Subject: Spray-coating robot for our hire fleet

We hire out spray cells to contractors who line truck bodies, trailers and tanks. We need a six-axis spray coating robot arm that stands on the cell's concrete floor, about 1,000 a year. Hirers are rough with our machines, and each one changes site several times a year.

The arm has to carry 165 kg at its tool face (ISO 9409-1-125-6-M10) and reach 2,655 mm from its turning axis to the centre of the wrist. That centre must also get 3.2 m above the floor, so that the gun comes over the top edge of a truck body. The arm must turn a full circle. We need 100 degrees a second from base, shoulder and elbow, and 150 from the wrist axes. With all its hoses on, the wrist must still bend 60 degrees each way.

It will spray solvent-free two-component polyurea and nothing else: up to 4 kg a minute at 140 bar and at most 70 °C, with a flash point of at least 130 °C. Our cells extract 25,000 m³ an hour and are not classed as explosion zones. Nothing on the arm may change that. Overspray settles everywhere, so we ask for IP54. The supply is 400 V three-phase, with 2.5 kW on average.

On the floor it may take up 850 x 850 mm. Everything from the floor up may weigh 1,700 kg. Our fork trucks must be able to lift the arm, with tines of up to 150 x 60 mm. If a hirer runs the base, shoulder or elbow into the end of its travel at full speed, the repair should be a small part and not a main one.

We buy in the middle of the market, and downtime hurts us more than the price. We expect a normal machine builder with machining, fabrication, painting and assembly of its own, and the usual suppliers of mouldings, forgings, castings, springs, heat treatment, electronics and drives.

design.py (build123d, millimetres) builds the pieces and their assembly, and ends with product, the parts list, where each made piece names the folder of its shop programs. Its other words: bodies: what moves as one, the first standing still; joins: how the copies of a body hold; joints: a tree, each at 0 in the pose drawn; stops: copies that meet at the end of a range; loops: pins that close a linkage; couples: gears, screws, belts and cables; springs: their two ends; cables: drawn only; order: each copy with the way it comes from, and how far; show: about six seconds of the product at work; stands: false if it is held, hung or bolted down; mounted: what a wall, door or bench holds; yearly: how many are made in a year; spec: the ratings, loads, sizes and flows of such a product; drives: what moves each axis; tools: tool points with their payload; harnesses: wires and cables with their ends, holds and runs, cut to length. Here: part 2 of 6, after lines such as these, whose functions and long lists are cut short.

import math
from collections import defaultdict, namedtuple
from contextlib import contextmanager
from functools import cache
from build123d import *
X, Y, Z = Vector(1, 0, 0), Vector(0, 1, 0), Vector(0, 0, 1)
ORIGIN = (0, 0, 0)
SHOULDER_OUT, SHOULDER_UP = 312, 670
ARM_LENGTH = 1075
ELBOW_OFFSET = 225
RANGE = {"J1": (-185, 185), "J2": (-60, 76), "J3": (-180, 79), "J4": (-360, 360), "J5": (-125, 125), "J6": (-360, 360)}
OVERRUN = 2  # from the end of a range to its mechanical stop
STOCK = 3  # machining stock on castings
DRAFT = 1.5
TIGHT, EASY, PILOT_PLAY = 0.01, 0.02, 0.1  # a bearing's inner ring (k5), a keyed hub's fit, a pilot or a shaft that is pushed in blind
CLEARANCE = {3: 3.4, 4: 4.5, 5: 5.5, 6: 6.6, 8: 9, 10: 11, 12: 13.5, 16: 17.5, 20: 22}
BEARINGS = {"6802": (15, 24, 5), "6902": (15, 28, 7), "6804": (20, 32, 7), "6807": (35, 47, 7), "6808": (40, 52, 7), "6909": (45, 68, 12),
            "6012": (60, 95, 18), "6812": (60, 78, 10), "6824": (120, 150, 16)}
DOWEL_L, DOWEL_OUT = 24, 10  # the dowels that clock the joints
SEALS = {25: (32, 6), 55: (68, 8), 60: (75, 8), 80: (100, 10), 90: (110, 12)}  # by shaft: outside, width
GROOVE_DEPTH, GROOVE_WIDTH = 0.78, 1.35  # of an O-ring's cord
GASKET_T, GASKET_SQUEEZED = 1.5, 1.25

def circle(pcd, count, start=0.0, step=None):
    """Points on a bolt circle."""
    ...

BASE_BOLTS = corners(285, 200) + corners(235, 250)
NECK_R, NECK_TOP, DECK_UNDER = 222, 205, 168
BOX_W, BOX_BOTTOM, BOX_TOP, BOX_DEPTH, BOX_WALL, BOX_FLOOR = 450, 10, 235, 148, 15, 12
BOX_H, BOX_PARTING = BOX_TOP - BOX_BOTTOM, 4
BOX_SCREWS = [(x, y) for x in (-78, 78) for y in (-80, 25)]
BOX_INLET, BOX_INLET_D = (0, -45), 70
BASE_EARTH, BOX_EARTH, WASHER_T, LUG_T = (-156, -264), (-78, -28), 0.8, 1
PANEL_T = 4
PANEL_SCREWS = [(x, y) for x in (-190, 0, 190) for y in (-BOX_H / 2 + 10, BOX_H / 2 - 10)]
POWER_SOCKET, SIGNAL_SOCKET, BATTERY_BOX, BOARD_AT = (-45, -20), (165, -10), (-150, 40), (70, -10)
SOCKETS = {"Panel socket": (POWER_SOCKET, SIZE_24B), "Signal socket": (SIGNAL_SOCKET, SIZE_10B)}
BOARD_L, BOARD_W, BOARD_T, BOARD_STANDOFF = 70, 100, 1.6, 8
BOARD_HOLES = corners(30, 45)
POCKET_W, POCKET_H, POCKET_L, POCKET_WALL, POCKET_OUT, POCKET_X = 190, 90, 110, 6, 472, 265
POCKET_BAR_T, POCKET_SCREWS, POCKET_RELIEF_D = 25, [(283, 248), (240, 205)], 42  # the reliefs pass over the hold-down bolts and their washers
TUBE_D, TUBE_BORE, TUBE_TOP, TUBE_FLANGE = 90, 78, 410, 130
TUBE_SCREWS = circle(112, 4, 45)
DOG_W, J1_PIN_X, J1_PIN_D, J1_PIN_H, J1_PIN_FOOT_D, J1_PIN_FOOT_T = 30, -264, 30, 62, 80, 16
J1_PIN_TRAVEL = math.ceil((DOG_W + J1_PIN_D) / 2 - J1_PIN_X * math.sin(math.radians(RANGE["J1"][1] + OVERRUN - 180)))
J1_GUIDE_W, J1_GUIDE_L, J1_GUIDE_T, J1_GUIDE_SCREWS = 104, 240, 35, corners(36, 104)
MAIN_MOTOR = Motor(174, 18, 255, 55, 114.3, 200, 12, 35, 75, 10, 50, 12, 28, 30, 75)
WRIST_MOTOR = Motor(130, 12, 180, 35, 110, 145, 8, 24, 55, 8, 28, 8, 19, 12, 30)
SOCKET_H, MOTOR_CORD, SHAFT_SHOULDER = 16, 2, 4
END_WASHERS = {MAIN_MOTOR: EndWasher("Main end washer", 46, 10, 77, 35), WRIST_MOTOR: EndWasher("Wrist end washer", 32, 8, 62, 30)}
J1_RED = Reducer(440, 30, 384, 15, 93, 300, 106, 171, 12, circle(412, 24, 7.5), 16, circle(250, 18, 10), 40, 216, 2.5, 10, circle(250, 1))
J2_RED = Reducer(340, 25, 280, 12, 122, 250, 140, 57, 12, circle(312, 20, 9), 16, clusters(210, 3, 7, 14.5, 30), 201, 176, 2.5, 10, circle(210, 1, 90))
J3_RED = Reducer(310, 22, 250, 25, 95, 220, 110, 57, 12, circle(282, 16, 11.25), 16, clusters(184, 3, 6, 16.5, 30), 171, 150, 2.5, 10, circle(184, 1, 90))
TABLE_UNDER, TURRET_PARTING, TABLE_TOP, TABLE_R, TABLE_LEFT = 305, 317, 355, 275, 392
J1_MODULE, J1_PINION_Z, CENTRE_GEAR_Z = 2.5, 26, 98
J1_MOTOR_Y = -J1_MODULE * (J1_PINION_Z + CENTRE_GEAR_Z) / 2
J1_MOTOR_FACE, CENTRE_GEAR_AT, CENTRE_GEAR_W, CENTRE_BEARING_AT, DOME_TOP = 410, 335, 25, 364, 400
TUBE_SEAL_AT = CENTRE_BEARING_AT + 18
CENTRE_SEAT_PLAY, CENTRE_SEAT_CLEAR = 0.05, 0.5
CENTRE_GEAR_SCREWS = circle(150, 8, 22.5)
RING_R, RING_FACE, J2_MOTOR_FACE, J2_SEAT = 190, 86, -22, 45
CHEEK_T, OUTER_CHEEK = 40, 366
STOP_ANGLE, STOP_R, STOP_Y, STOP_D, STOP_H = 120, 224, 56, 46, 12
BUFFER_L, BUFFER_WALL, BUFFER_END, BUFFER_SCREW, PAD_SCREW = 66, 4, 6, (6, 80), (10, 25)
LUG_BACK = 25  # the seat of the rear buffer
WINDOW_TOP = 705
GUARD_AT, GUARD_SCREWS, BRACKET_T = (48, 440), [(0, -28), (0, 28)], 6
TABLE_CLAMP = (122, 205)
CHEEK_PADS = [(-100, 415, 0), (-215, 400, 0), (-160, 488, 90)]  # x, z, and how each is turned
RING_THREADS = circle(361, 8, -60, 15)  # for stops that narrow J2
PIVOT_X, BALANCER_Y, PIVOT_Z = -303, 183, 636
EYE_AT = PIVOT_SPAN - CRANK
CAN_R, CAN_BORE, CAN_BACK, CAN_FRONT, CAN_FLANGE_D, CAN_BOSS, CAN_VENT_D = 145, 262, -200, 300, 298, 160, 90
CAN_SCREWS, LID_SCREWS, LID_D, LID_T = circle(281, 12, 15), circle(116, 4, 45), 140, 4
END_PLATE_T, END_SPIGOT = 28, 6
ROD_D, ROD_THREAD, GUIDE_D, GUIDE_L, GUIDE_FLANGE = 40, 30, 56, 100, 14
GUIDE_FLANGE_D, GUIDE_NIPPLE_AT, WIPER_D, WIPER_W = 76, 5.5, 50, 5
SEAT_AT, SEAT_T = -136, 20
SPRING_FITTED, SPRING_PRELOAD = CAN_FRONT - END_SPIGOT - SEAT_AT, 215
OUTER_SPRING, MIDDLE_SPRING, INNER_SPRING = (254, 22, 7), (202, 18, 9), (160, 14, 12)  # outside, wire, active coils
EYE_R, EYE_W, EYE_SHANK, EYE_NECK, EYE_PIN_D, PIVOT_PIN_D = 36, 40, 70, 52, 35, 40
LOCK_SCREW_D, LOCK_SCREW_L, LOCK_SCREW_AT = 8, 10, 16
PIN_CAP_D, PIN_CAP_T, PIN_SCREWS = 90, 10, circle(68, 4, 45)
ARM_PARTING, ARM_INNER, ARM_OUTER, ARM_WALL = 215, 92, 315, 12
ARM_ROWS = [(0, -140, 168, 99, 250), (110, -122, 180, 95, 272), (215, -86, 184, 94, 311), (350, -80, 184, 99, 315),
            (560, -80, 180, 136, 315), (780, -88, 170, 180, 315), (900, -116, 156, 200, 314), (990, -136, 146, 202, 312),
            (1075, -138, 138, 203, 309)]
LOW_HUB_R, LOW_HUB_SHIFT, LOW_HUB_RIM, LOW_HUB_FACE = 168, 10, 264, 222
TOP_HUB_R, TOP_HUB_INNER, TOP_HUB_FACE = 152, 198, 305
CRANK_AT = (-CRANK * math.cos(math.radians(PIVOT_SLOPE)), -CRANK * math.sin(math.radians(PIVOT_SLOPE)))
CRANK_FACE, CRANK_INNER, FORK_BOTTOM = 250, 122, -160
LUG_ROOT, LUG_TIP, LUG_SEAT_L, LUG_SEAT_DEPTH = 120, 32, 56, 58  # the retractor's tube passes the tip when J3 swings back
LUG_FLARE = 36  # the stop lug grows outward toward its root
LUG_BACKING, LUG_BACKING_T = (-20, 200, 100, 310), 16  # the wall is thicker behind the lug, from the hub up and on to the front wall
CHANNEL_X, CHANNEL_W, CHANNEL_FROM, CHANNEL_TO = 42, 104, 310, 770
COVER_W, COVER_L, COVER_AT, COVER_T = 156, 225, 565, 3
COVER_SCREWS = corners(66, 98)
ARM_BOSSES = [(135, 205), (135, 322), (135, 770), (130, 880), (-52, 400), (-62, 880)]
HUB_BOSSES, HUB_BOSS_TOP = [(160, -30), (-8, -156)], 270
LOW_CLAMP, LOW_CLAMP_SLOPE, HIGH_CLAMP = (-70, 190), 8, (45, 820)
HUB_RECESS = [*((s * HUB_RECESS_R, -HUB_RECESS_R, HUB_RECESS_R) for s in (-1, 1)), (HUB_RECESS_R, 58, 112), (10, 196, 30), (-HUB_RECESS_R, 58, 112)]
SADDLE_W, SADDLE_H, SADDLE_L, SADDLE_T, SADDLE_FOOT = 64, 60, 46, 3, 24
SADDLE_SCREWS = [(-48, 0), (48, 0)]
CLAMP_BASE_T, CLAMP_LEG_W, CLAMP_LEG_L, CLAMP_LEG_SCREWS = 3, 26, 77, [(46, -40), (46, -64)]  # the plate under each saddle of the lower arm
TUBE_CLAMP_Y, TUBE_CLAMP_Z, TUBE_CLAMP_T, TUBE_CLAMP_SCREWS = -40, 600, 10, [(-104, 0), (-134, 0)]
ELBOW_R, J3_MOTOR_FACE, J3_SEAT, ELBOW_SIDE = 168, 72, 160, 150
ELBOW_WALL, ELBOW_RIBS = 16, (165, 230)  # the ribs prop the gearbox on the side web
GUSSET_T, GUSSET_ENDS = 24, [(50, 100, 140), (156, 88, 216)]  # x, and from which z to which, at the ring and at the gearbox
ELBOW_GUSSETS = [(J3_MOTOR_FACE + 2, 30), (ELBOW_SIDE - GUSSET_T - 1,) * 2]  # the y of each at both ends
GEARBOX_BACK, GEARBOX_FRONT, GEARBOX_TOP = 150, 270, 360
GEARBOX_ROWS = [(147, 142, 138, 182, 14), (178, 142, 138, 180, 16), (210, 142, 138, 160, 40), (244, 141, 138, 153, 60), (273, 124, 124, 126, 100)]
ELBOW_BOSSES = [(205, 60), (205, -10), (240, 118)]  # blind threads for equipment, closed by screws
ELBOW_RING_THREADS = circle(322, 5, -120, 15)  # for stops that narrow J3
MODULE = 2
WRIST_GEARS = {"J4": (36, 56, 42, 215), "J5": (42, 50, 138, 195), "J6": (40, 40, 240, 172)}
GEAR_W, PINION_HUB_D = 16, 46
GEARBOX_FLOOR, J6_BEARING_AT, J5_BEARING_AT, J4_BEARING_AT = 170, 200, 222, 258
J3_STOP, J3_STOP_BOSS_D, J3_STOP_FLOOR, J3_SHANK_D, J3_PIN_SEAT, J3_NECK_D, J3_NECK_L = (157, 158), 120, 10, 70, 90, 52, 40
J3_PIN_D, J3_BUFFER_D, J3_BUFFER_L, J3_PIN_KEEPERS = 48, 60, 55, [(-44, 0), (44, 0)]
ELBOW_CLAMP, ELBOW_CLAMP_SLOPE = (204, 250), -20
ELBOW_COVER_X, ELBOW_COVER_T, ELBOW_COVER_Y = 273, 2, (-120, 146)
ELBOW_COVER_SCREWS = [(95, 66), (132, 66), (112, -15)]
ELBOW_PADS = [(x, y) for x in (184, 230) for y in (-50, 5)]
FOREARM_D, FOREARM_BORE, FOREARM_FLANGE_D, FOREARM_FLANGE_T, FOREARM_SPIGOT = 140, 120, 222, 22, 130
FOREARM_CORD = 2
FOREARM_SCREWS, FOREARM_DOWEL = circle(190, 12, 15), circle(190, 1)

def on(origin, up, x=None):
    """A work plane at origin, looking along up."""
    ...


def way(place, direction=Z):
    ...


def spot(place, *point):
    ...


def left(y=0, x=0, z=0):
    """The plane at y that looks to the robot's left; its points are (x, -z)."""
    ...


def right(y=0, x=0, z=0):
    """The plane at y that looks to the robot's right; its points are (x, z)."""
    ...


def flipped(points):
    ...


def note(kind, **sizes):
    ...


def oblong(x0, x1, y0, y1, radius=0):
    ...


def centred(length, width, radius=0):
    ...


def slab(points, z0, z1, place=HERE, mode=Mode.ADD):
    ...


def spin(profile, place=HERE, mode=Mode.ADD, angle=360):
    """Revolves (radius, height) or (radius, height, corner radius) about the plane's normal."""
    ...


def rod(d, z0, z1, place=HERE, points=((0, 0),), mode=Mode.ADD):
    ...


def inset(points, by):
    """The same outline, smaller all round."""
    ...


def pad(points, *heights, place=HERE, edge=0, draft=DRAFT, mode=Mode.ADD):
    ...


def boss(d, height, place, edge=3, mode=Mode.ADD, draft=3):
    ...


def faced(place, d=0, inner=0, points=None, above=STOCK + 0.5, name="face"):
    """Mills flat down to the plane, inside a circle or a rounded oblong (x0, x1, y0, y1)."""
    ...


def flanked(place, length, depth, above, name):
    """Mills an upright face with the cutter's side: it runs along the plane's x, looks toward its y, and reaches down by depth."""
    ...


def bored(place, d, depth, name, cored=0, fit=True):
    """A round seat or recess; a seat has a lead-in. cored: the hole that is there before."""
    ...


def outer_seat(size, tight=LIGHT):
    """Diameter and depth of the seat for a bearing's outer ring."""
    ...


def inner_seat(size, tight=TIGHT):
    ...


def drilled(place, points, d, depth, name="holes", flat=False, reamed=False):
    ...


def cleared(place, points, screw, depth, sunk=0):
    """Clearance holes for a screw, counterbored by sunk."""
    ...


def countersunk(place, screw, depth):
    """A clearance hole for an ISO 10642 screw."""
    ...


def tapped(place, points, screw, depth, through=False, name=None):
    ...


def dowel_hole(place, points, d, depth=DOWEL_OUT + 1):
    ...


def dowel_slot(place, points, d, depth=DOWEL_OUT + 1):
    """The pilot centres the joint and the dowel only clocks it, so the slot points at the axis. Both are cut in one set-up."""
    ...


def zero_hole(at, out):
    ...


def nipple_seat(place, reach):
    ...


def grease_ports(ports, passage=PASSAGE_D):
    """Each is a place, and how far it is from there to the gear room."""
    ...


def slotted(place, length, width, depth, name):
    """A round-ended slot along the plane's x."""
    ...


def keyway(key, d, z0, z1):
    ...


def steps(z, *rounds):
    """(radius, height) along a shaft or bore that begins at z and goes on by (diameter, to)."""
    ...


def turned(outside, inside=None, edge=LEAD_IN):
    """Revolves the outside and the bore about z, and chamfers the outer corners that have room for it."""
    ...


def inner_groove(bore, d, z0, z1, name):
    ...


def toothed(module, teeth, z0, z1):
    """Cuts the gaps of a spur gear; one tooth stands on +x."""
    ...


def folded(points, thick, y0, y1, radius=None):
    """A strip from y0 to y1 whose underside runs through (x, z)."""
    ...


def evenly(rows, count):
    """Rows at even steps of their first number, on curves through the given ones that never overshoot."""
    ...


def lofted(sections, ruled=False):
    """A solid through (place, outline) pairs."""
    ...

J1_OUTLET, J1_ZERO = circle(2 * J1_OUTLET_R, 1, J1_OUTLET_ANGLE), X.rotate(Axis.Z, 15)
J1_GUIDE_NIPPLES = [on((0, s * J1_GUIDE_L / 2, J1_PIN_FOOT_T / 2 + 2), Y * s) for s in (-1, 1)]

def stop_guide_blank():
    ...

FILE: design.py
@cache
def make_stop_guide():
    """Keeps the J1 stop pin by its foot; the ends of its slot are the stops"""
    blank = stop_guide_blank()
    with BuildPart() as guide:
        add(blank)
        slotted(on(ORIGIN, -Z, Y), 2 * J1_PIN_TRAVEL + J1_PIN_FOOT_D + 1, J1_PIN_FOOT_D + 1, J1_PIN_FOOT_T + 0.3, "recess for the pin's foot")
        slotted(on((0, 0, J1_GUIDE_T), Z, Y), 2 * J1_PIN_TRAVEL + J1_PIN_D, J1_PIN_D + 0.4, J1_GUIDE_T - J1_PIN_FOOT_T, "slot for the pin")
        cleared(Pos(0, 0, J1_GUIDE_T), J1_GUIDE_SCREWS, 12, J1_GUIDE_T, sunk=13)
        for place in J1_GUIDE_NIPPLES:
            nipple_seat(place, (J1_GUIDE_L - J1_PIN_FOOT_D) / 2 - J1_PIN_TRAVEL + 1)
    return guide.part


@cache
def make_j1_stop_pin():
    with BuildPart() as pin:
        turned(steps(0, (J1_PIN_FOOT_D, J1_PIN_FOOT_T), (J1_PIN_D, J1_PIN_H)), edge=1)
    return pin.part


@cache
def connector_box_casting():
    with BuildPart() as box:
        pad(centred(BOX_W + 6, BOX_H + 6, 25), BOX_DEPTH + STOCK - BOX_PARTING, -BOX_PARTING - STOCK, place=Pos(0, 0, BOX_PARTING), draft=1.1)
        pad(centred(BOX_W - 2 * BOX_WALL, BOX_H - 2 * BOX_WALL, 12), BOX_FLOOR - BOX_DEPTH - STOCK, place=Pos(0, 0, BOX_DEPTH + STOCK), edge=6, draft=1.1, mode=Mode.SUBTRACT)
    return box.part


@cache
def make_connector_box():
    casting = connector_box_casting()
    with BuildPart() as box:
        add(casting)
        area = (-BOX_W / 2 - 8, BOX_W / 2 + 8, -BOX_H / 2 - 8, BOX_H / 2 + 8)
        faced(on(ORIGIN, -Z), points=area, name="face to the base")
        bored(on((*BOX_INLET, 0), -Z), BOX_INLET_D, BOX_FLOOR, "harness inlet")
        cleared(on(ORIGIN, -Z), flipped(BOX_SCREWS), 8, BOX_FLOOR + 1)
        tapped(on(ORIGIN, -Z), flipped([BOX_EARTH]), 6, BOX_FLOOR + 1, through=True)
        faced(Pos(0, 0, BOX_DEPTH), points=area, name="panel face")
        tapped(Pos(0, 0, BOX_DEPTH), PANEL_SCREWS, 5, 12)
    return box.part


def gasket(outside, window, points, screw):
    note("blank", outside=outside, window=window, points=points, d=CLEARANCE[screw])
    with BuildPart() as sheet:
        slab(outside, 0, GASKET_T)
        slab(window, 0, GASKET_T, mode=Mode.SUBTRACT)
        rod(CLEARANCE[screw], 0, GASKET_T, points=points, mode=Mode.SUBTRACT)
    return sheet.part


PANEL_OUTLINE = centred(BOX_W, BOX_H, 22)


@cache
def make_panel_gasket():
    return gasket(PANEL_OUTLINE, inset(PANEL_OUTLINE, BOX_WALL + 1), PANEL_SCREWS, 5)


def shifted(points, by):
    return [(p[0] + by[0], p[1] + by[1]) for p in points]


BATTERY_SCREWS = [(-50, 0), (50, 0)]


@cache
def make_connector_panel():
    with BuildPart() as panel:
        top = Pos(0, 0, PANEL_T)
        slab(PANEL_OUTLINE, 0, PANEL_T)
        cleared(top, PANEL_SCREWS, 5, PANEL_T)
        for at, housing in SOCKETS.values():
            slab(centred(*housing.cut, 2), 0, PANEL_T, Pos(*at), Mode.SUBTRACT)
            tapped(top, shifted(housing.screws, at), 4, PANEL_T, through=True)
        rod(20, 0, PANEL_T, points=[BATTERY_BOX], mode=Mode.SUBTRACT)
        tapped(top, shifted(BATTERY_SCREWS, BATTERY_BOX), 4, PANEL_T, through=True)
        tapped(top, shifted(BOARD_HOLES, BOARD_AT), 3, PANEL_T, through=True)
    return panel.part


@cache
def make_encoder_board():
    """Shares the encoders' 5 V and back-up supply, and gathers their serial pairs"""
    with BuildPart() as board:
        slab(centred(BOARD_L, BOARD_W), 0, BOARD_T)
        rod(3.2, 0, BOARD_T, points=BOARD_HOLES, mode=Mode.SUBTRACT)
    return board.part


@cache
def make_fork_pocket():
    with BuildPart() as pocket:
        slab(centred(POCKET_W, POCKET_H, 12), 0, POCKET_L)
        slab(centred(POCKET_W - 2 * POCKET_WALL, POCKET_H - 2 * POCKET_WALL, 12 - POCKET_WALL), 0, POCKET_L, mode=Mode.SUBTRACT)
    return pocket.part


@cache
def make_pocket_bar():
    """Has two screws of its own into the base, and touches none of the bolts that hold the robot down."""
    with BuildPart() as bar:
        x0, x1, out = POCKET_X - POCKET_L / 2 - 5, POCKET_X + POCKET_L / 2, POCKET_OUT + POCKET_W / 2
        slab([(x0 - 20, 300, 40), (x0 - 20, 215, 10), (250, 160, 10), (x1, 160, 10), (x1, out, 5), (x0, out, 5), (x0, out - POCKET_W, 40)], 0, POCKET_BAR_T)
        rod(POCKET_RELIEF_D, 0, POCKET_BAR_T, points=[p for p in BASE_BOLTS if min(p) > 0], mode=Mode.SUBTRACT)
        cleared(Pos(0, 0, POCKET_BAR_T), POCKET_SCREWS, 16, POCKET_BAR_T)
    return bar.part


@cache
def make_cable_tube():
    with BuildPart() as tube:
        turned(steps(-8, (TUBE_FLANGE, 0), (TUBE_D - PILOT_PLAY, TUBE_TOP - DECK_UNDER)), steps(-8, (TUBE_BORE, TUBE_TOP - DECK_UNDER)), edge=1.5)
        cleared(on((0, 0, -8), -Z), TUBE_SCREWS, 6, 8)
    return tube.part


# ================================================================ turret
SHOULDER = (SHOULDER_OUT, SHOULDER_UP)
STOP_PLACE = Pos(SHOULDER_OUT, STOP_Y, SHOULDER_UP) * Rot(0, STOP_ANGLE, 0) * on((0, 0, STOP_R), -X, Z)
REAR_STOP_FRAME = Pos(SHOULDER_OUT, STOP_Y, SHOULDER_UP) * Rot(0, RANGE["J2"][0] - OVERRUN, 0)
REAR_HORN_FACE = LUG_BACK - BUFFER_L - STOP_H
REAR_STOP_PLACE = REAR_STOP_FRAME * on((REAR_HORN_FACE, 0, STOP_R), X, Z)
TABLE = [(TABLE_R, -TABLE_R, 270), (TABLE_R, 70, 120), (112, TABLE_LEFT, 25), (-TABLE_R, TABLE_LEFT, 25), (-TABLE_R, -TABLE_R, 270)]
TUBE_CLAMP_PLACE = right(TUBE_CLAMP_Y, 0, TUBE_CLAMP_Z)
TABLE_CLAMP_PLACE = Pos(*TABLE_CLAMP, TABLE_TOP + STOCK)
GUARD_PLACE = left(OUTER_CHEEK + CHEEK_T / 2, *GUARD_AT)
# Each gear room has a grease inlet and an outlet; that of J1 is in the base, and the second of J2 and of J3 in the lower arm's hubs
TURRET_PORTS = [(Pos(-108, -58, 386), 24), (Pos(70, 100, 386), 24), (on((SHOULDER_OUT + RING_R - 2, 22, SHOULDER_UP), X), 69)]


def cheek(points, middle):
    """A wall with rounded edges that carries a balancer pin."""
    pad(points, CHEEK_T / 2 - 4, -CHEEK_T / 2 + 4, place=right(middle), edge=6, draft=2)
    for side in (left, right):
        boss(100, CHEEK_T / 2 + (STOCK if (side is left) == (middle > BALANCER_Y) else 0), side(middle, PIVOT_X, PIVOT_Z))


@cache
def j1_room():
    """For the J1 gears and their grease."""
    with BuildPart() as room:
        spin([(0, 295), (J1_RED.body_d / 2 - 4, 295), (J1_RED.body_d / 2 - 5, 324, 4), (134, 328, 4), (132, CENTRE_BEARING_AT, 3), (70, CENTRE_BEARING_AT), (69, 378), (48, 378), (47, 410), (0, 410)])
        spin([(0, 320), (36, 320), (35, J1_MOTOR_FACE + 10), (0, J1_MOTOR_FACE + 10)], Pos(0, J1_MOTOR_Y, 0))
        pad(oblong(-58, 58, -67, 35, 25), 20, -20, place=Pos(0, J1_MOTOR_Y, 363), edge=8)  # cores out the motor's pad
    return room.part


@cache
def j2_room():
    with BuildPart() as room:
        spin([(0, -30), (50, -30), (52, 2), (110, 6, 10), (135, 30, 4), (136, J2_SEAT + STOCK), (166, J2_SEAT + STOCK), (168, 100), (0, 100)], left(0, *SHOULDER))
    return room.part


@cache
def pedestal_room():
    with BuildPart() as room:
        pad(centred(62, 90, 20), -75, place=on((300, -8, 425), X), edge=12, draft=4)
        rows = [(TABLE_TOP, 172, 244, -72, 68), (420, 162, 262, -50, 60), (482, 172, 285, -22, 56), (520, 176, 226, -6, 50)]
        add(lofted([(Pos(0, 0, z), oblong(*sides, 20)) for z, *sides in rows], ruled=True))
    return room.part


@cache
def turret_casting():
    rooms = [j1_room(), j2_room(), pedestal_room()]
    with BuildPart() as turret:
        parting = Pos(0, 0, TURRET_PARTING)
        pad(TABLE, TABLE_TOP - TURRET_PARTING, TABLE_UNDER - STOCK - TURRET_PARTING, place=parting, edge=6, draft=3)
        pad(oblong(240, 345, -32, 32, 8), 36, -6, place=parting * Rot(0, 0, -33), edge=3, draft=3)  # lug for a stop that narrows J1
        spin([(226, TABLE_UNDER + 5), (229, 245, 3), (241, 245, 3), (245, TABLE_UNDER + 5)], Rot(0, 0, -60), angle=87)
        pad(oblong(234, TABLE_R - 1, -DOG_W / 2 - 1, DOG_W / 2 + 1, 4), 246 - TURRET_PARTING, place=parting)  # dog for the J1 stop pin
        spin([(0, 340), (172, 340), (150, 384, 20), (96, 386, 8), (90, DOME_TOP + STOCK, 4), (0, DOME_TOP + STOCK)])
        pad(centred(190, 190, 26), J1_MOTOR_FACE + STOCK - 340, place=Pos(0, J1_MOTOR_Y, 340), edge=4, draft=2)
        back = J2_MOTOR_FACE - STOCK
        spin([(0, back), (128, back, 6), (RING_R - 3, back + 22, 24), (RING_R, RING_FACE + STOCK, 5), (0, RING_FACE + STOCK)], left(0, *SHOULDER))
        add(lofted([(Pos(0, 0, z), oblong(x0, x1, y0, y1, 24)) for z, x0, x1, y0, y1 in
                    evenly([(340, 110, 262, -105, 96), (420, 135, 285, -72, 84), (500, 150, 318, -34, 80), (600, 165, 400, 2, 76)], 7)]))
        tip, root = (spot(STOP_PLACE, r - STOP_R, 0, 0) for r in (258, 150))
        pad([(330, 492), (470, 520, 60), (tip.X, tip.Z, 3), (root.X, root.Z)], 36, -28, place=right(STOP_Y), edge=4, draft=0)
        horn = [(0, 160), (0, RING_R - 6), (REAR_HORN_FACE, RING_R - 4, 14), (REAR_HORN_FACE, STOP_R + 32, 6), (REAR_HORN_FACE - 35, STOP_R + 20, 30), (-175, 30)]
        pad(horn, STOP_Y - 10, -28, place=REAR_STOP_FRAME * right(), edge=4, draft=0)  # runs into the cheek
        # pads on which the casting rests while it is machined
        pad(centred(80, 60, 8), 12, place=Pos(SHOULDER_OUT, 52, SHOULDER_UP + RING_R - 11))
        pad(centred(80, 84, 8), 32, place=right(30 - TABLE_R, 0, TURRET_PARTING + 44))
        pad(centred(120, 34, 6), 12 + STOCK, place=left(TABLE_LEFT - 12, -60, TURRET_PARTING + 19))
        cheek([(-262, 340), (-258, 510, 80), (-364, 604, 40), (-350, 696, 40), (-90, 750, 150), (175, 790), (200, 340)], 0)
        cheek([(86, 340), (84, 494, 15), (-55, 478, 40), (-290, 712, 44), (-378, 626, 44), (-268, 500, 80), (-266, 340)], OUTER_CHEEK)
        for x, z, turn in CHEEK_PADS:
            pad(centred(36, 80, 8), CHEEK_T / 2 + STOCK, place=left(OUTER_CHEEK, x, z) * Rot(0, 0, turn), edge=2, draft=3)
        pad(centred(50, 90, 8), CHEEK_T / 2 + STOCK, place=left(OUTER_CHEEK, *GUARD_AT), edge=2, draft=3)
        pad(centred(126, 54, 10), 4 + STOCK, place=Pos(*TABLE_CLAMP, TABLE_TOP - 4), edge=2, draft=3)
        pad(oblong(-152, -90, -22, 22, 8), -TUBE_CLAMP_Y, place=right(0, 0, TUBE_CLAMP_Z), edge=2, draft=3)
        slab(oblong(-85, 100, DOME_TOP + STOCK + 2, WINDOW_TOP, 60), -30, 30, right(), Mode.SUBTRACT)  # harness window
        add(rooms, mode=Mode.SUBTRACT)
    return turret.part

@cache
def make_turret():
    casting = turret_casting()
    with BuildPart() as turret:
        add(casting)
        under = on((0, 0, TABLE_UNDER), -Z)
        faced(under, J1_RED.flange_d + 6, J1_RED.body_d - 20, name="J1 reducer face")
        bored(under, J1_RED.body_d, J1_RED.spigot + 2, "J1 reducer seat", cored=J1_RED.body_d - 12)
        tapped(under, J1_RED.case_bolts, 12, 24)
        faced(on((0, 0, CENTRE_BEARING_AT + 3), -Z), 170, 120, name="round the bearing seat")
        bored(on((0, 0, TUBE_SEAL_AT - 4), -Z), 136, 4, "relief", cored=92, fit=False)
        bored(on((0, 0, CENTRE_BEARING_AT + 3), -Z), outer_seat("6824", -CENTRE_SEAT_PLAY)[0], BEARINGS["6824"][2] - 3 + CENTRE_SEAT_CLEAR, "centre gear bearing seat", cored=134)
        bored(on((0, 0, TUBE_SEAL_AT), -Z), *SEALS[TUBE_D], "seal seat", cored=92)
        motor = Pos(0, J1_MOTOR_Y, J1_MOTOR_FACE)
        faced(motor, points=(-98, 98, -98, 98), name="J1 motor face")
        bored(motor, MAIN_MOTOR.pilot, 6, "J1 motor pilot", cored=70)
        bored(motor, 78, J1_MOTOR_FACE - 323, "pinion bay", cored=70, fit=False)
        tapped(motor, circle(MAIN_MOTOR.pcd, 4, 45), 12, 24)
        face = left(RING_FACE, *SHOULDER)
        faced(face, 2 * RING_R + 4, 330, name="rim of the ring")
        tapped(face, RING_THREADS, 8, 12)
        faced(left(J2_SEAT, *SHOULDER), 331, 266, name="J2 reducer face")
        bored(face, J2_RED.flange_d + 2, RING_FACE - J2_SEAT, "J2 flange recess", cored=330, fit=False)
        bored(left(J2_SEAT, *SHOULDER), J2_RED.body_d, J2_RED.spigot + 1, "J2 reducer seat", cored=268)
        tapped(left(J2_SEAT, *SHOULDER), J2_RED.case_bolts, 12, 23)
        motor = right(J2_MOTOR_FACE, *SHOULDER)
        faced(motor, 280, 96, name="J2 motor face")
        bored(motor, MAIN_MOTOR.pilot, 6, "J2 motor pilot", cored=100)
        tapped(motor, circle(MAIN_MOTOR.pcd, 4, 45), 12, 20)
        for side in (left(OUTER_CHEEK + CHEEK_T / 2, PIVOT_X, PIVOT_Z), right(-CHEEK_T / 2, PIVOT_X, PIVOT_Z)):
            faced(side, 110, name="balancer pin face")
            bored(side, PIVOT_PIN_D, CHEEK_T + 1, "balancer pin seat")
            tapped(side, PIN_SCREWS, 8, 18)
        for x, z, turn in CHEEK_PADS:
            place = left(OUTER_CHEEK + CHEEK_T / 2, x, z) * Rot(0, 0, turn)
            faced(place, points=(-22, 22, -44, 44), name="transport pad")
            tapped(place, [(0, -22), (0, 22)], 12, 18)
        faced(GUARD_PLACE, points=(-30, 30, -50, 50), name="guard pad")
        tapped(GUARD_PLACE, GUARD_SCREWS, 10, 18)
        tapped(TABLE_CLAMP_PLACE, SADDLE_SCREWS, 8, 12)
        tapped(TUBE_CLAMP_PLACE, TUBE_CLAMP_SCREWS, 10, 18)
        faced(left(TABLE_LEFT, -60, TURRET_PARTING + 19), points=(-66, 66, -26, 26), above=7, name="gate land")
        for place in (STOP_PLACE, REAR_STOP_PLACE):
            tapped(place, [(0, 0)], PAD_SCREW[0], 16)
        zero_hole(J1_ZERO * 244 + Z * 265, J1_ZERO)
        zero_hole((SHOULDER_OUT + RING_R + 1, 68, SHOULDER_UP), X)
        grease_ports(TURRET_PORTS)
    return turret.part


@cache
def make_stop_pad():
    with BuildPart() as disc:
        rod(STOP_D, 0, STOP_H)
        countersunk(Pos(0, 0, STOP_H), PAD_SCREW[0], STOP_H)
    return disc.part


@cache
def make_harness_guard():
    with BuildPart() as plate:
        slab([(-24, -52, 6), (60, -52, 10), (90, -96, 10), (168, -96, 8), (168, 5, 8), (40, 44, 10), (-24, 44, 6)], 0, BRACKET_T)
        cleared(Pos(0, 0, BRACKET_T), GUARD_SCREWS, 10, BRACKET_T)
    return plate.part


@cache
def make_clamp_plate():
    """Holds the harness where it leaves the cable tube"""
    with BuildPart() as plate:
        slab(oblong(-150, 62, -SADDLE_L / 2 - 3, SADDLE_L / 2 + 3, 6), 0, TUBE_CLAMP_T)
        cleared(Pos(0, 0, TUBE_CLAMP_T), TUBE_CLAMP_SCREWS, 10, TUBE_CLAMP_T)
        tapped(Pos(0, 0, TUBE_CLAMP_T), SADDLE_SCREWS, 8, TUBE_CLAMP_T, through=True)
    return plate.part


@cache
def make_centre_gear():
    top = CENTRE_BEARING_AT - CENTRE_GEAR_AT
    with BuildPart() as gear:
        turned(steps(0, (J1_MODULE * (CENTRE_GEAR_Z + 2), CENTRE_GEAR_W), (128, top), (inner_seat("6824"), top + 16)), steps(0, (J1_RED.hole - 1, 4), (TUBE_D + 6, top + 16)))
        toothed(J1_MODULE, CENTRE_GEAR_Z, 0, CENTRE_GEAR_W)
        cleared(Pos(0, 0, CENTRE_GEAR_W), CENTRE_GEAR_SCREWS, 8, CENTRE_GEAR_W - 4, sunk=9)
    return gear.part


def pinion(module, teeth, motor, hub_d, z0, z1):
    """A keyed motor pinion; z = 0 is the motor's face, and the teeth run from z0 to z1. Its hub reaches from the shaft's shoulder to the end washer."""
    end = END_WASHERS[motor]
    outside = [(hub_d, z0), (module * (teeth + 2), z1)] + [(hub_d, end.at)] * (z1 < end.at)
    inside = [(motor.shaft, end.at)] + [(end.d + 1, z1)] * (z1 > end.at)
    with BuildPart() as gear:
        turned(steps(SHAFT_SHOULDER, *outside), steps(SHAFT_SHOULDER, *inside))
        toothed(module, teeth, z0, z1)
        keyway(motor.key, motor.shaft, SHAFT_SHOULDER, end.at)
    return gear.part


@cache
def make_j1_pinion():
    under = J1_MOTOR_FACE - CENTRE_GEAR_AT
    return pinion(J1_MODULE, J1_PINION_Z, MAIN_MOTOR, 54, under - CENTRE_GEAR_W - 2, under + 2)


def end_washer(motor):
    end = END_WASHERS[motor]
    with BuildPart() as disc:
        rod(end.d, 0, end.t)
        countersunk(Pos(0, 0, end.t), motor.centre, end.t)
    return disc.part


@cache
def make_main_end_washer():
    return end_washer(MAIN_MOTOR)


@cache
def make_wrist_end_washer():
    return end_washer(WRIST_MOTOR)


# ================================================================ balancer
ALONG = on(ORIGIN, X)


@cache
def balancer_room():
    with BuildPart() as room:
        spin([(0, CAN_BACK - 10), (CAN_VENT_D / 2, CAN_BACK - 10), (CAN_VENT_D / 2, CAN_BACK + 17, 4), (110, CAN_BACK + 19, 10), (CAN_BORE / 2 + 1, -156, 16), (CAN_BORE / 2 + 1, 245, 10),
              (CAN_BORE / 2 - 2, 275, 10), (CAN_BORE / 2 - 2, CAN_FRONT + 20), (0, CAN_FRONT + 20)], ALONG)
    return room.part


@cache
def balancer_can_casting():
    room = balancer_room()
    with BuildPart() as can:
        spin([(0, CAN_BACK - 6), (70, CAN_BACK - STOCK, 3), (76, CAN_BACK + 2), (118, CAN_BACK + 5, 14), (CAN_R, -160, 30), (CAN_R, 252, 10),
              (CAN_FLANGE_D / 2 + 1, 262, 8), (CAN_FLANGE_D / 2 + 1, CAN_FRONT + STOCK), (0, CAN_FRONT + STOCK + 6)], ALONG)
        for side in (left(120), right(-120)):
            spin([(0, 0), (62, 0), (44, CAN_BOSS + STOCK - 120, 3), (0, CAN_BOSS + STOCK - 118)], side)
        add(room, mode=Mode.SUBTRACT)
    return can.part


@cache
def make_balancer_can():
    casting = balancer_can_casting()
    with BuildPart() as can:
        add(casting)
        front, back = on((CAN_FRONT, 0, 0), X), on((CAN_BACK, 0, 0), -X)
        faced(front, CAN_FLANGE_D + 10, CAN_BORE - 24, above=7, name="end plate face")
        bored(front, CAN_BORE, 30, "end plate seat", cored=CAN_BORE - 6)
        tapped(front, CAN_SCREWS, 10, 20)
        faced(back, 160, 70, above=6, name="lid face")
        tapped(back, LID_SCREWS, 10, 20, through=True, name="M10 threads for the lid and for jacking screws")
        for side in (left(CAN_BOSS), right(-CAN_BOSS)):
            faced(side, 104, above=6, name="trunnion face")
            bored(side, PIVOT_PIN_D + 4, 20.5, "bush seat")
    return can.part


@cache
def make_balancer_lid():
    with BuildPart() as lid:
        rod(LID_D, 0, LID_T)
        cleared(Pos(0, 0, LID_T), LID_SCREWS, 10, LID_T)
        rod(6, 0, LID_T, mode=Mode.SUBTRACT)  # breather
    return lid.part


SPRING_GUIDE_D = INNER_SPRING[0] - 2 * INNER_SPRING[1] - 2


@cache
def make_balancer_end_plate():
    with BuildPart() as plate:
        turned(steps(-END_SPIGOT - 14, (SPRING_GUIDE_D, -END_SPIGOT), (CAN_BORE - 0.25, 0), (CAN_FLANGE_D, END_PLATE_T)), steps(-END_SPIGOT - 14, (GUIDE_D, END_PLATE_T)), edge=1)
        cleared(Pos(0, 0, END_PLATE_T), CAN_SCREWS, 10, END_PLATE_T)
    return plate.part


GUIDE_NIPPLE = on((0, GUIDE_FLANGE_D / 2, GUIDE_NIPPLE_AT), Y, Z)


@cache
def make_guide_bush():
    bore = ROD_D + 0.1  # the press fit closes it by 0.08
    with BuildPart() as bush:
        turned(steps(-GUIDE_L, (GUIDE_D - 1, -48), (GUIDE_D + 0.1, 0), (GUIDE_FLANGE_D, GUIDE_FLANGE)), steps(-GUIDE_L, (bore, GUIDE_FLANGE - WIPER_W), (WIPER_D, GUIDE_FLANGE)))
        inner_groove(bore, bore + 3, GUIDE_NIPPLE_AT - 1.5, GUIDE_NIPPLE_AT + 1.5, "grease groove")
        nipple_seat(GUIDE_NIPPLE, (GUIDE_FLANGE_D - ROD_D) / 2 + 1)
    return bush.part


ROD_BACK, ROD_FRONT = SEAT_AT - SEAT_T, EYE_AT - EYE_SHANK
ROD_TAIL, ROD_NOSE, ROD_RELIEF = 28, 36, 6


@cache
def make_balancer_rod():
    with BuildPart() as bar:
        turned(steps(ROD_BACK - ROD_TAIL, (ROD_THREAD, SEAT_AT + 14), (ROD_D - 0.06, ROD_FRONT), (ROD_THREAD, ROD_FRONT + ROD_NOSE)), edge=1.2)
    return bar.part


@cache
def make_spring_seat():
    with BuildPart() as seat:
        turned(steps(-SEAT_T, (OUTER_SPRING[0] + 1, 0), (SPRING_GUIDE_D, 14)), steps(-SEAT_T, (ROD_THREAD + 0.5, 14)), edge=1)
    return seat.part


def coil(spring, fitted):
    with BuildPart() as tube:
        spin(oblong(spring[0] / 2 - spring[1], spring[0] / 2, 0, fitted))
    return tube.part


@cache
def make_outer_spring():
    return coil(OUTER_SPRING, SPRING_FITTED)


@cache
def make_middle_spring():
    return coil(MIDDLE_SPRING, SPRING_FITTED)


@cache
def make_inner_spring():
    return coil(INNER_SPRING, SPRING_FITTED)


def lock_screws(radius):
    return [on((LOCK_SCREW_AT - EYE_SHANK, s * radius, EYE_W / 2), Y * s) for s in (-1, 1)]


@cache
def rod_eye_blank():
    side = [(-EYE_SHANK - 2, EYE_NECK / 2), (-40, EYE_NECK / 2, 20), (-8, EYE_R, 30), (EYE_R, EYE_R, EYE_R)]
    with BuildPart() as blank:
        slab(flipped(side) + side[::-1], 0, EYE_W)
    return blank.part


@cache
def make_rod_eye():
    blank = rod_eye_blank()
    with BuildPart() as eye:
        add(blank)
        end = on((-EYE_SHANK, 0, EYE_W / 2), -X)
        faced(end, points=(-32, 32, -26, 26), name="rod face")
        bored(end, ROD_THREAD + 1, ROD_RELIEF, "room for the thread's run-out", fit=False)
        tapped(end * Pos(0, 0, -ROD_RELIEF), [(0, 0)], ROD_THREAD, ROD_NOSE + 4 - ROD_RELIEF)
        bored(Pos(0, 0, EYE_W), EYE_PIN_D + 4, EYE_W, "bush seat")
        for place in lock_screws(EYE_NECK / 2):
            tapped(place, [(0, 0)], LOCK_SCREW_D, (EYE_NECK - ROD_THREAD) / 2 + 1, through=True, name="lock screw thread")
    return eye.part


PIN_PLAY = 0.04


def capped_pin(d, length, bush_at):
    """Grease goes from the nipple in the cap to the bush."""
    with BuildPart() as pin:
        turned(steps(-length, (d - PIN_PLAY, 0), (PIN_CAP_D, PIN_CAP_T)), edge=1)
        cleared(Pos(0, 0, PIN_CAP_T), PIN_SCREWS, 8, PIN_CAP_T, sunk=5)
        nipple_seat(Pos(0, 0, PIN_CAP_T), PIN_CAP_T + bush_at + 2)
        drilled(on((0, d / 2, -bush_at), Y), [(0, 0)], 3, d / 2, "grease way")
    return pin.part


@cache
def make_pivot_pin():
    gap = OUTER_CHEEK + CHEEK_T / 2 - BALANCER_Y - CAN_BOSS
    return capped_pin(PIVOT_PIN_D, gap + 20, gap + 10)


@cache
def make_eye_pin():
    return capped_pin(EYE_PIN_D, CRANK_FACE - 142, CRANK_FACE - BALANCER_Y - 10)


# ================================================================ lower arm
def arm_beam(rows, wall, count):
    """The beam, or with wall the room in it: its front and back lean in from the parting ridge."""
    lean, sections = math.tan(math.radians(5)), []
    for z, rear, front, inner, outer in evenly(rows, count):
        rear, front, inner, outer = rear + wall, front - wall, inner + wall, outer - wall
        ridge = max(ARM_PARTING, inner + 12)
        low, high = (ridge - inner) * lean, (outer - ridge) * lean
        sections.append((Pos(0, 0, z), [(rear + low, inner, 9), (front - low, inner, 9), (front, ridge), (front - high, outer, 10), (rear + high, outer, 10), (rear, ridge)]))
    return lofted(sections)


def arm_hollow(wall):
    """What lies within the beam's wall, clear of the lower hub"""
    floor, more = LOW_HUB_FACE + 1 - wall, ARM_WALL - wall
    with BuildPart() as hollow:
        add(arm_beam([row for row in evenly(ARM_ROWS, 216) if 122 - more < row[0] < 902 + more], wall, 14))
        rod(J2_RED.body_d + 16 + 2 * wall, ARM_INNER, floor, left(), mode=Mode.SUBTRACT)
        slab(flipped(inset(HUB_RECESS, -wall)), floor, ARM_OUTER, left(), Mode.SUBTRACT)
    return hollow.part


@cache
def arm_room():
    hollow = arm_hollow(ARM_WALL)
    with BuildPart() as room:
        add(hollow)
        pad(centred(CHANNEL_W + 4, CHANNEL_TO - CHANNEL_FROM + 4, 40), -70, place=left(ARM_OUTER + 35, CHANNEL_X, (CHANNEL_FROM + CHANNEL_TO) / 2), draft=3)
        pad(flipped(oblong(*LUG_BACKING, 40)), 3 + ARM_WALL + LUG_BACKING_T, place=left(ARM_INNER), draft=40, mode=Mode.SUBTRACT)
    return room.part


LOW_CLAMP_PLACE = left(ARM_OUTER + STOCK, *LOW_CLAMP) * Rot(0, 0, LOW_CLAMP_SLOPE)
HIGH_CLAMP_PLACE = left(ARM_OUTER + STOCK, *HIGH_CLAMP)
COVER_PLACE = left(ARM_OUTER + STOCK, CHANNEL_X, COVER_AT)
BUFFER_SEATS = [Rot(0, STOP_ANGLE - RANGE["J2"][1] - OVERRUN, 0) * on((-STOP_H - BUFFER_L, STOP_Y, STOP_R), X, Z), on((LUG_BACK, STOP_Y, STOP_R), -X, Z)]
ARM_PORTS = [(left(face + STOCK, 0, z + 58), 40) for z, face in ((0, LOW_HUB_FACE), (ARM_LENGTH, TOP_HUB_FACE))]


def lug_outline(flare):
    """The stop lug, between the seats of its two buffers."""
    (front, rear), half = BUFFER_SEATS, LUG_SEAT_L / 2
    ends = [spot(seat, out, 0, 2 * STOCK) for seat, out in ((front, -half), (front, half + flare), (rear, half + flare), (rear, -half))]
    return [(p.X, p.Z, 7) for p in ends]


@cache
def lower_arm_casting():
    room = arm_room()
    with BuildPart() as arm:
        add(arm_beam(ARM_ROWS, 0, 22))
        spin([(0, ARM_INNER), (LOW_HUB_R - 3, ARM_INNER, 5), (LOW_HUB_R, ARM_PARTING), (LOW_HUB_R - 4, LOW_HUB_RIM, 10), (0, LOW_HUB_RIM)], left(0, LOW_HUB_SHIFT))
        spin([(0, TOP_HUB_INNER), (TOP_HUB_R - 1, TOP_HUB_INNER, 4), (TOP_HUB_R, ARM_PARTING), (TOP_HUB_R - 5, ARM_OUTER + 2, 12), (0, ARM_OUTER + 2)], left(0, 0, ARM_LENGTH))
        x, z = CRANK_AT
        pad([(-95, z + 128), (x - 50, z + 32, 48), (x - 50, z - 32, 48), (-95, z - 108)], ARM_PARTING - CRANK_INNER, ARM_PARTING - CRANK_FACE - STOCK, place=right(ARM_PARTING), edge=5)
        lug = lofted([(right(LUG_ROOT), lug_outline(LUG_FLARE)), (right(LUG_TIP), inset(lug_outline(0), STOCK))], ruled=True)
        add(lug.fillet(2, lug.edges().group_by(Axis.Y)[0]))
        for place, height in ((LOW_CLAMP_PLACE, ARM_OUTER + STOCK - ARM_PARTING), (HIGH_CLAMP_PLACE, 24)):
            pad(centred(126, 52, 12), height + STOCK, place=place * Pos(0, 0, -height), edge=2)
            pad(oblong(28, 64, -CLAMP_LEG_L - 5, -8, 10), 22 + STOCK, place=place * Pos(0, 0, -22), edge=2)
        pad(centred(COVER_W + 2, COVER_L + 2, 10), 10 + STOCK, place=COVER_PLACE * Pos(0, 0, -10), edge=2, draft=3)
        for x, z in ARM_BOSSES:
            boss(28, 32 + STOCK, left(ARM_OUTER - 32, x, z))
        for x, z in HUB_BOSSES:
            boss(26, HUB_BOSS_TOP - ARM_PARTING, left(ARM_PARTING, x, z), draft=DRAFT)
        add(room, mode=Mode.SUBTRACT)
        add(lofted([(right(LOW_HUB_FACE + STOCK), inset(HUB_RECESS, 12)), (right(ARM_OUTER + 12), HUB_RECESS)], ruled=True), mode=Mode.SUBTRACT)
        spin([(0, TOP_HUB_FACE + STOCK), (114, TOP_HUB_FACE + STOCK, 3), (119, 350), (0, 350)], left(0, 0, ARM_LENGTH), Mode.SUBTRACT)
        for place, red, seat in ((right(), J2_RED, J2_SEAT), (right(0, 0, ARM_LENGTH), J3_RED, J3_SEAT)):
            face, r, pilot, relief = -seat - red.out, red.body_d / 2 + 3, red.carrier_d / 2 - STOCK, math.hypot(*red.out_bolts[0]) - 22
            spin([(0, face - 2), (relief - 2, face - 2), (relief, face + STOCK), (pilot - 1, face + STOCK), (pilot, face + 9 + STOCK), (r, face + 9 + STOCK, 3),
                  (r + 2.5, face + 120), (0, face + 120)], place, Mode.SUBTRACT)
        slab(oblong(-300, FORK_BOTTOM, CRANK_AT[1] - 150, CRANK_AT[1] + 150), -EYE_W / 2 - 3, EYE_W / 2 + 3, right(BALANCER_Y), Mode.SUBTRACT)  # fork for the rod eye
    return arm.part


@cache
def make_lower_arm():
    casting = lower_arm_casting()
    with BuildPart() as arm:
        add(casting)
        for z, red, seat, face in ((0, J2_RED, J2_SEAT, LOW_HUB_FACE), (ARM_LENGTH, J3_RED, J3_SEAT, TOP_HUB_FACE)):
            pcd, mouth = 2 * math.hypot(*red.out_bolts[0]), seat + red.out - 9
            faced(right(mouth, 0, z), red.carrier_d + 16, red.carrier_d - 26, name="round the pilot")
            faced(right(seat + red.out, 0, z), red.carrier_d - 9, pcd - 52, name="reducer face")
            bored(right(mouth, 0, z), red.carrier_d, 9, "reducer pilot", cored=red.carrier_d - 9)
            dowel_slot(right(seat + red.out, 0, z), flipped(red.dowel_at), red.dowel)
            faced(left(face, 0, z), pcd + 34, pcd - 34, name="screw seats")
            cleared(left(face, 0, z), red.out_bolts, 16, face - seat - red.out)
        for seat in BUFFER_SEATS:
            flanked(on(seat.position + Y * (LUG_TIP - STOP_Y), -Y, way(seat).cross(-Y)), LUG_SEAT_L + 2 * LUG_FLARE, LUG_SEAT_DEPTH, 2 * STOCK, "seat of a stop buffer")
            tapped(seat, [(0, 0)], BUFFER_SCREW[0], 16)
        grease_ports(ARM_PORTS)
        zero_hole((LOW_HUB_SHIFT + LOW_HUB_R - 1, 106, 0), X)
        zero_hole((-TOP_HUB_R - 1, 210, ARM_LENGTH), -X)
        crank = left(CRANK_FACE, *CRANK_AT)
        faced(crank, PIN_CAP_D + 4, above=13, name="eye pin face")
        drilled(crank * Pos(0, 0, STOCK), [(0, 0)], 25, CRANK_FACE + STOCK - CRANK_INNER, "drift clearance hole")
        bored(crank, EYE_PIN_D, CRANK_FACE - 141, "eye pin seat", cored=25)
        tapped(crank, PIN_SCREWS, 8, 18)
        for place in (LOW_CLAMP_PLACE, HIGH_CLAMP_PLACE):
            faced(place, points=(-66, 66, -28, 28), above=6.5 if place is LOW_CLAMP_PLACE else STOCK + 0.5, name="clamp pad")
            faced(place, points=(24, 68, -CLAMP_LEG_L - 9, 0), name="pad for the clamp's leg")
            tapped(place, SADDLE_SCREWS, 8, 12)
            tapped(place, CLAMP_LEG_SCREWS, 6, 11)
        faced(COVER_PLACE, points=(-COVER_W / 2 - 6, COVER_W / 2 + 6, -COVER_L / 2 - 6, COVER_L / 2 + 6), name="cover face")
        tapped(COVER_PLACE, COVER_SCREWS, 6, 11)
        tapped(left(ARM_OUTER + STOCK), flipped(ARM_BOSSES), 10, 11)
        tapped(left(HUB_BOSS_TOP), flipped(HUB_BOSSES), 10, 11)
    return arm.part


@cache
def make_stop_buffer():
    """Stands on its rim. One of each lot of bar is crushed on a press, and must begin to fold at 120 to 145 kN."""
    with BuildPart() as cup:
        turned(steps(0, (STOP_D, BUFFER_L)), steps(0, (STOP_D - 2 * BUFFER_WALL, BUFFER_L - BUFFER_END), (0, BUFFER_L)))
        countersunk(Pos(0, 0, BUFFER_L), BUFFER_SCREW[0], BUFFER_END)
    return cup.part


@cache
def make_cable_cover():
    with BuildPart() as cover:
        slab(centred(COVER_W, COVER_L, 8), 0, COVER_T)
        cleared(Pos(0, 0, COVER_T), COVER_SCREWS, 6, COVER_T)
    return cover.part


@cache
def make_clamp_base():
    out, half = SADDLE_W / 2 + SADDLE_T + SADDLE_FOOT, SADDLE_L / 2 + 3
    with BuildPart() as plate:
        slab([(-out, half, 4), (-out, -half, 4), (out - CLAMP_LEG_W, -half, 6), (out - CLAMP_LEG_W, -CLAMP_LEG_L, 6), (out, -CLAMP_LEG_L, 6), (out, half, 4)], 0, CLAMP_BASE_T)
        cleared(Pos(0, 0, CLAMP_BASE_T), SADDLE_SCREWS, 8, CLAMP_BASE_T)
        cleared(Pos(0, 0, CLAMP_BASE_T), CLAMP_LEG_SCREWS, 6, CLAMP_BASE_T)
    return plate.part


@cache
def make_cable_saddle():
    half, out = SADDLE_W / 2, SADDLE_W / 2 + SADDLE_T + SADDLE_FOOT
    with BuildPart() as saddle:
        folded([(-out, 0), (-half, 0), (-half, SADDLE_H), (half, SADDLE_H), (half, 0), (out, 0)], SADDLE_T, -SADDLE_L / 2, SADDLE_L / 2)
        cleared(Pos(0, 0, SADDLE_T), SADDLE_SCREWS, 8, SADDLE_T)
    return saddle.part


# ================================================================ elbow
def wrist_motor_at(axis):
    """y and z of a wrist motor."""
    small, large, angle, _ = WRIST_GEARS[axis]
    y, z = circle(MODULE * (small + large), 1, angle)[0]
    return y, ELBOW_OFFSET + z


ELBOW_CLAMP_PLACE = left(ELBOW_SIDE, *ELBOW_CLAMP) * Rot(0, 0, 90 - ELBOW_CLAMP_SLOPE)
J3_STOP_PLACE = left(ELBOW_SIDE, *J3_STOP) * Rot(0, 0, 45)
FOREARM_PLACE = on((GEARBOX_FRONT, 0, ELBOW_OFFSET), X)
ELBOW_PORTS = [(on((-146.2, 95.4, 0), (-X).rotate(Axis.Z, 40), Z), 45), *((right(-142.2, 200, ELBOW_OFFSET + z), 22) for z in (-45, 45))]


def eight_sided(wide, high, slant, radius, ridge=0):
    """A section across the gearbox; ridge is the rise of its top and bottom to the parting."""
    reach = slant * math.sqrt(2)
    half = [(reach - high, -high, radius), (wide, wide - reach, radius), (wide, reach - wide, radius), (reach - high, high, radius)] + [(0, high + ridge)] * (ridge > 0)
    return half + [(-p[0], -p[1], *p[2:]) for p in half]


@cache
def gearbox_room():
    with BuildPart() as room:
        add(lofted([(on((x, 0, ELBOW_OFFSET), X), eight_sided(124, 119, slant, 30)) for x, slant in ((172, 146), (240, 140))], ruled=True))
        rod(FOREARM_SPIGOT - 8, 236, GEARBOX_FRONT + 12, ALONG, [(0, ELBOW_OFFSET)])
    return room.part


@cache
def j3_room():
    with BuildPart() as room:
        spin([(0, 96), (104, 96, 12), (J3_RED.body_d / 2 - 5, 132, 6), (J3_RED.body_d / 2 - 3, 170), (0, 170)], left())
    return room.part


@cache
def stop_seat_room():
    with BuildPart() as room:
        boss(J3_SHANK_D - 4 * STOCK, J3_PIN_SEAT + 2 * STOCK, right(ELBOW_SIDE + 3 * STOCK, *J3_STOP), edge=4, draft=1.2)
    return room.part

@cache
def elbow_housing_casting():
    rooms, seat = [gearbox_room(), j3_room()], stop_seat_room()
    with BuildPart() as elbow:
        web = [(40, -150), (105, -129), (187, -129, 12), (ELBOW_COVER_X + 5, -33, 12), (ELBOW_COVER_X + 5, 96, 10), (250, 124, 20), (250, 322, 16), (176, 322, 20), (156, 262, 20), (140, 170, 40), (60, 130)]
        pad(flipped(web), ELBOW_SIDE + STOCK - J3_MOTOR_FACE - 2, place=left(J3_MOTOR_FACE + 2), edge=5)
        pocket = [(70, -113, 10), (180, -113, 10), (256, -27, 10), (256, 88, 10), (230, 117, 10), (230, 160, 10), (156, 160, 10), (70, 117, 10)]
        pad(flipped(pocket), ELBOW_SIDE - ELBOW_WALL - J3_MOTOR_FACE, place=left(J3_MOTOR_FACE), edge=6, mode=Mode.SUBTRACT)
        spin([(0, J3_MOTOR_FACE - STOCK), (124, J3_MOTOR_FACE - STOCK, 8), (ELBOW_R, 122, 20), (ELBOW_R - 1, J3_SEAT + STOCK, 4), (0, J3_SEAT + STOCK)], left())
        add(lofted([(on((x, 0, ELBOW_OFFSET), X), eight_sided(*row, ridge=2)) for x, *row in evenly(GEARBOX_ROWS, 7)]))
        for ys in ELBOW_GUSSETS:
            add(lofted([(on((x, 0, 0), X), oblong(y, y + GUSSET_T, z0, z1, 8)) for y, (x, z0, z1) in zip(ys, GUSSET_ENDS)], ruled=True))
        for x in ELBOW_RIBS:
            slab([(-25, 100), (J3_MOTOR_FACE + 4, -35), (ELBOW_SIDE - 8, -35), (ELBOW_SIDE - 8, 100)], x - ELBOW_WALL / 2, x + ELBOW_WALL / 2, ALONG)
        for x, z in ELBOW_BOSSES:
            boss(30, 14, left(ELBOW_SIDE - 5, x, z))
        add(rooms, mode=Mode.SUBTRACT)
        # the seat of the J3 stop ties the side web to the gearbox's back and side walls
        boss(J3_STOP_BOSS_D - 5, J3_PIN_SEAT + J3_STOP_FLOOR + STOCK, right(ELBOW_SIDE + STOCK, *J3_STOP), edge=16, draft=DRAFT)
        add(seat, mode=Mode.SUBTRACT)
    return elbow.part


@cache
def make_elbow_housing():
    casting = elbow_housing_casting()
    with BuildPart() as elbow:
        add(casting)
        faced(left(J3_SEAT), 2 * ELBOW_R + 6, 220, name="J3 reducer face")
        bored(left(J3_SEAT), J3_RED.body_d, J3_RED.spigot + 1, "J3 reducer seat", cored=J3_RED.body_d - 16)
        tapped(left(J3_SEAT), J3_RED.case_bolts, 12, 26)
        tapped(left(J3_SEAT), ELBOW_RING_THREADS, 6, 12)
        faced(J3_STOP_PLACE, points=(-62, 62, -38, 38), name="face of the J3 stop")
        bored(J3_STOP_PLACE, J3_SHANK_D, J3_PIN_SEAT, "stop pin seat")
        tapped(J3_STOP_PLACE, J3_PIN_KEEPERS, 8, 20)
        zero_hole((-ELBOW_R - 1, 148, 0), -X)
        faced(ELBOW_CLAMP_PLACE, points=(-62, 62, -28, 28), name="clamp pad")
        tapped(ELBOW_CLAMP_PLACE, SADDLE_SCREWS, 8, 16)
        tapped(left(ELBOW_SIDE + 9), flipped(ELBOW_BOSSES), 10, 15)
        faced(right(J3_MOTOR_FACE), points=(-90, 90, -90, 90), name="J3 motor face")
        bored(right(J3_MOTOR_FACE), MAIN_MOTOR.pilot, 6, "J3 motor pilot")
        bored(right(J3_MOTOR_FACE), 80, 26, "shaft passage", fit=False)
        tapped(right(J3_MOTOR_FACE), circle(MAIN_MOTOR.pcd, 4, 45), 12, 26, through=True)
        for axis in WRIST_GEARS:
            motor = on((GEARBOX_BACK, *wrist_motor_at(axis)), -X)
            faced(motor, points=(-67, 67, -67, 67), above=10, name=f"{axis} motor face")
            bored(motor, WRIST_MOTOR.pilot, 5, f"{axis} motor pilot")
            bored(motor, 92, 24, "pinion passage", fit=False)
            tapped(motor, circle(WRIST_MOTOR.pcd, 4, 45), 8, 15)
        faced(FOREARM_PLACE, 290, 100, above=10, name="forearm face")
        sunk = GROOVE_DEPTH * FOREARM_CORD
        bored(FOREARM_PLACE, FOREARM_SPIGOT + 2 * GROOVE_WIDTH * FOREARM_CORD, sunk, "O-ring recess", cored=FOREARM_SPIGOT - 10, fit=False)
        bored(FOREARM_PLACE * Pos(0, 0, -sunk), FOREARM_SPIGOT, 31 - sunk, "forearm seat", cored=FOREARM_SPIGOT - 10)
        tapped(FOREARM_PLACE, FOREARM_SCREWS, 12, 31, through=True)
        dowel_hole(FOREARM_PLACE, FOREARM_DOWEL, 10, DOWEL_L - DOWEL_OUT)
        wall = on((GEARBOX_FLOOR, 0, ELBOW_OFFSET), X)
        faced(wall, 96, above=4, name="floor behind the J6 wheel")
        bored(wall, 34, 6, "room for the end of the J6 tube", fit=False)
        cover = on((ELBOW_COVER_X, 0, 0), X)
        faced(cover, points=(64, 160, -60, 112), above=8, name="cover face")
        tapped(cover, ELBOW_COVER_SCREWS, 6, 12)
        faced(Pos(0, 0, GEARBOX_TOP), points=(135, 275, -125, 125), above=6.5, name="equipment face")
        tapped(Pos(0, 0, GEARBOX_TOP), ELBOW_PADS, 10, 17, through=True)
        grease_ports(ELBOW_PORTS)
    return elbow.part


@cache
def make_j3_stop_pin():
    """Two washers over the shank's shoulder keep it in its seat."""
    neck = J3_NECK_D / 2
    with BuildPart() as pin:
        turned([*steps(-J3_PIN_SEAT, (J3_SHANK_D - 0.04, 0)), (neck + 4, 0), (neck + 1, 2), (neck, 6), (neck, J3_NECK_L),
                *steps(J3_NECK_L, (J3_PIN_D, J3_NECK_L + J3_BUFFER_L))], edge=1)
    return pin.part


ELBOW_COVER = [(125, -134), (190, -134), (ELBOW_COVER_X + ELBOW_COVER_T, -45), (ELBOW_COVER_X + ELBOW_COVER_T, 92)]
ELBOW_INLET, ELBOW_INLET_D = (-68, 20), 70


@cache
def make_elbow_cover():
    with BuildPart() as cover:
        folded(ELBOW_COVER, ELBOW_COVER_T, *ELBOW_COVER_Y)
        front = on((ELBOW_COVER_X + ELBOW_COVER_T, 0, 0), X)
        cleared(front, ELBOW_COVER_SCREWS, 6, ELBOW_COVER_T)
        rod(ELBOW_INLET_D, -ELBOW_COVER_T, 0, front, [ELBOW_INLET], Mode.SUBTRACT)
        # the inlet is open to the edge, so that the cover slips over the laid harness
        slab(oblong(ELBOW_COVER_Y[0] - 1, ELBOW_INLET[0], ELBOW_INLET[1] - 22, ELBOW_INLET[1] + 22), -ELBOW_COVER_T, 0, front, Mode.SUBTRACT)
    return cover.part


def wrist_pinion(axis):
    teeth, _, _, at = WRIST_GEARS[axis]
    return pinion(MODULE, teeth, WRIST_MOTOR, PINION_HUB_D, at - GEARBOX_BACK - 1, at - GEARBOX_BACK + GEAR_W + 1)


@cache
def make_j4_pinion():
    return wrist_pinion("J4")


@cache
def make_j5_pinion():
    return wrist_pinion("J5")


@cache
def make_j6_pinion():
    return wrist_pinion("J6")


def wheel(teeth, inside, before=None, after=None, width=GEAR_W):
    """A spur wheel whose teeth begin at z = 0; its hubs are (diameter, length), and inside is its bore by steps."""
    z0 = -before[1] if before else 0
    rounds = [(before[0], 0)] if before else []
    rounds += [(MODULE * (teeth + 2), width)] + ([(after[0], width + after[1])] if after else [])
    turned(steps(z0, *rounds), steps(z0, *inside))
    toothed(MODULE, teeth, 0, width)


def hub_screws(radius, z):
    """Two set screws, a quarter and a half turn from the key."""
    return [on(side * radius + Z * z, side) for side in (Y, -X)]
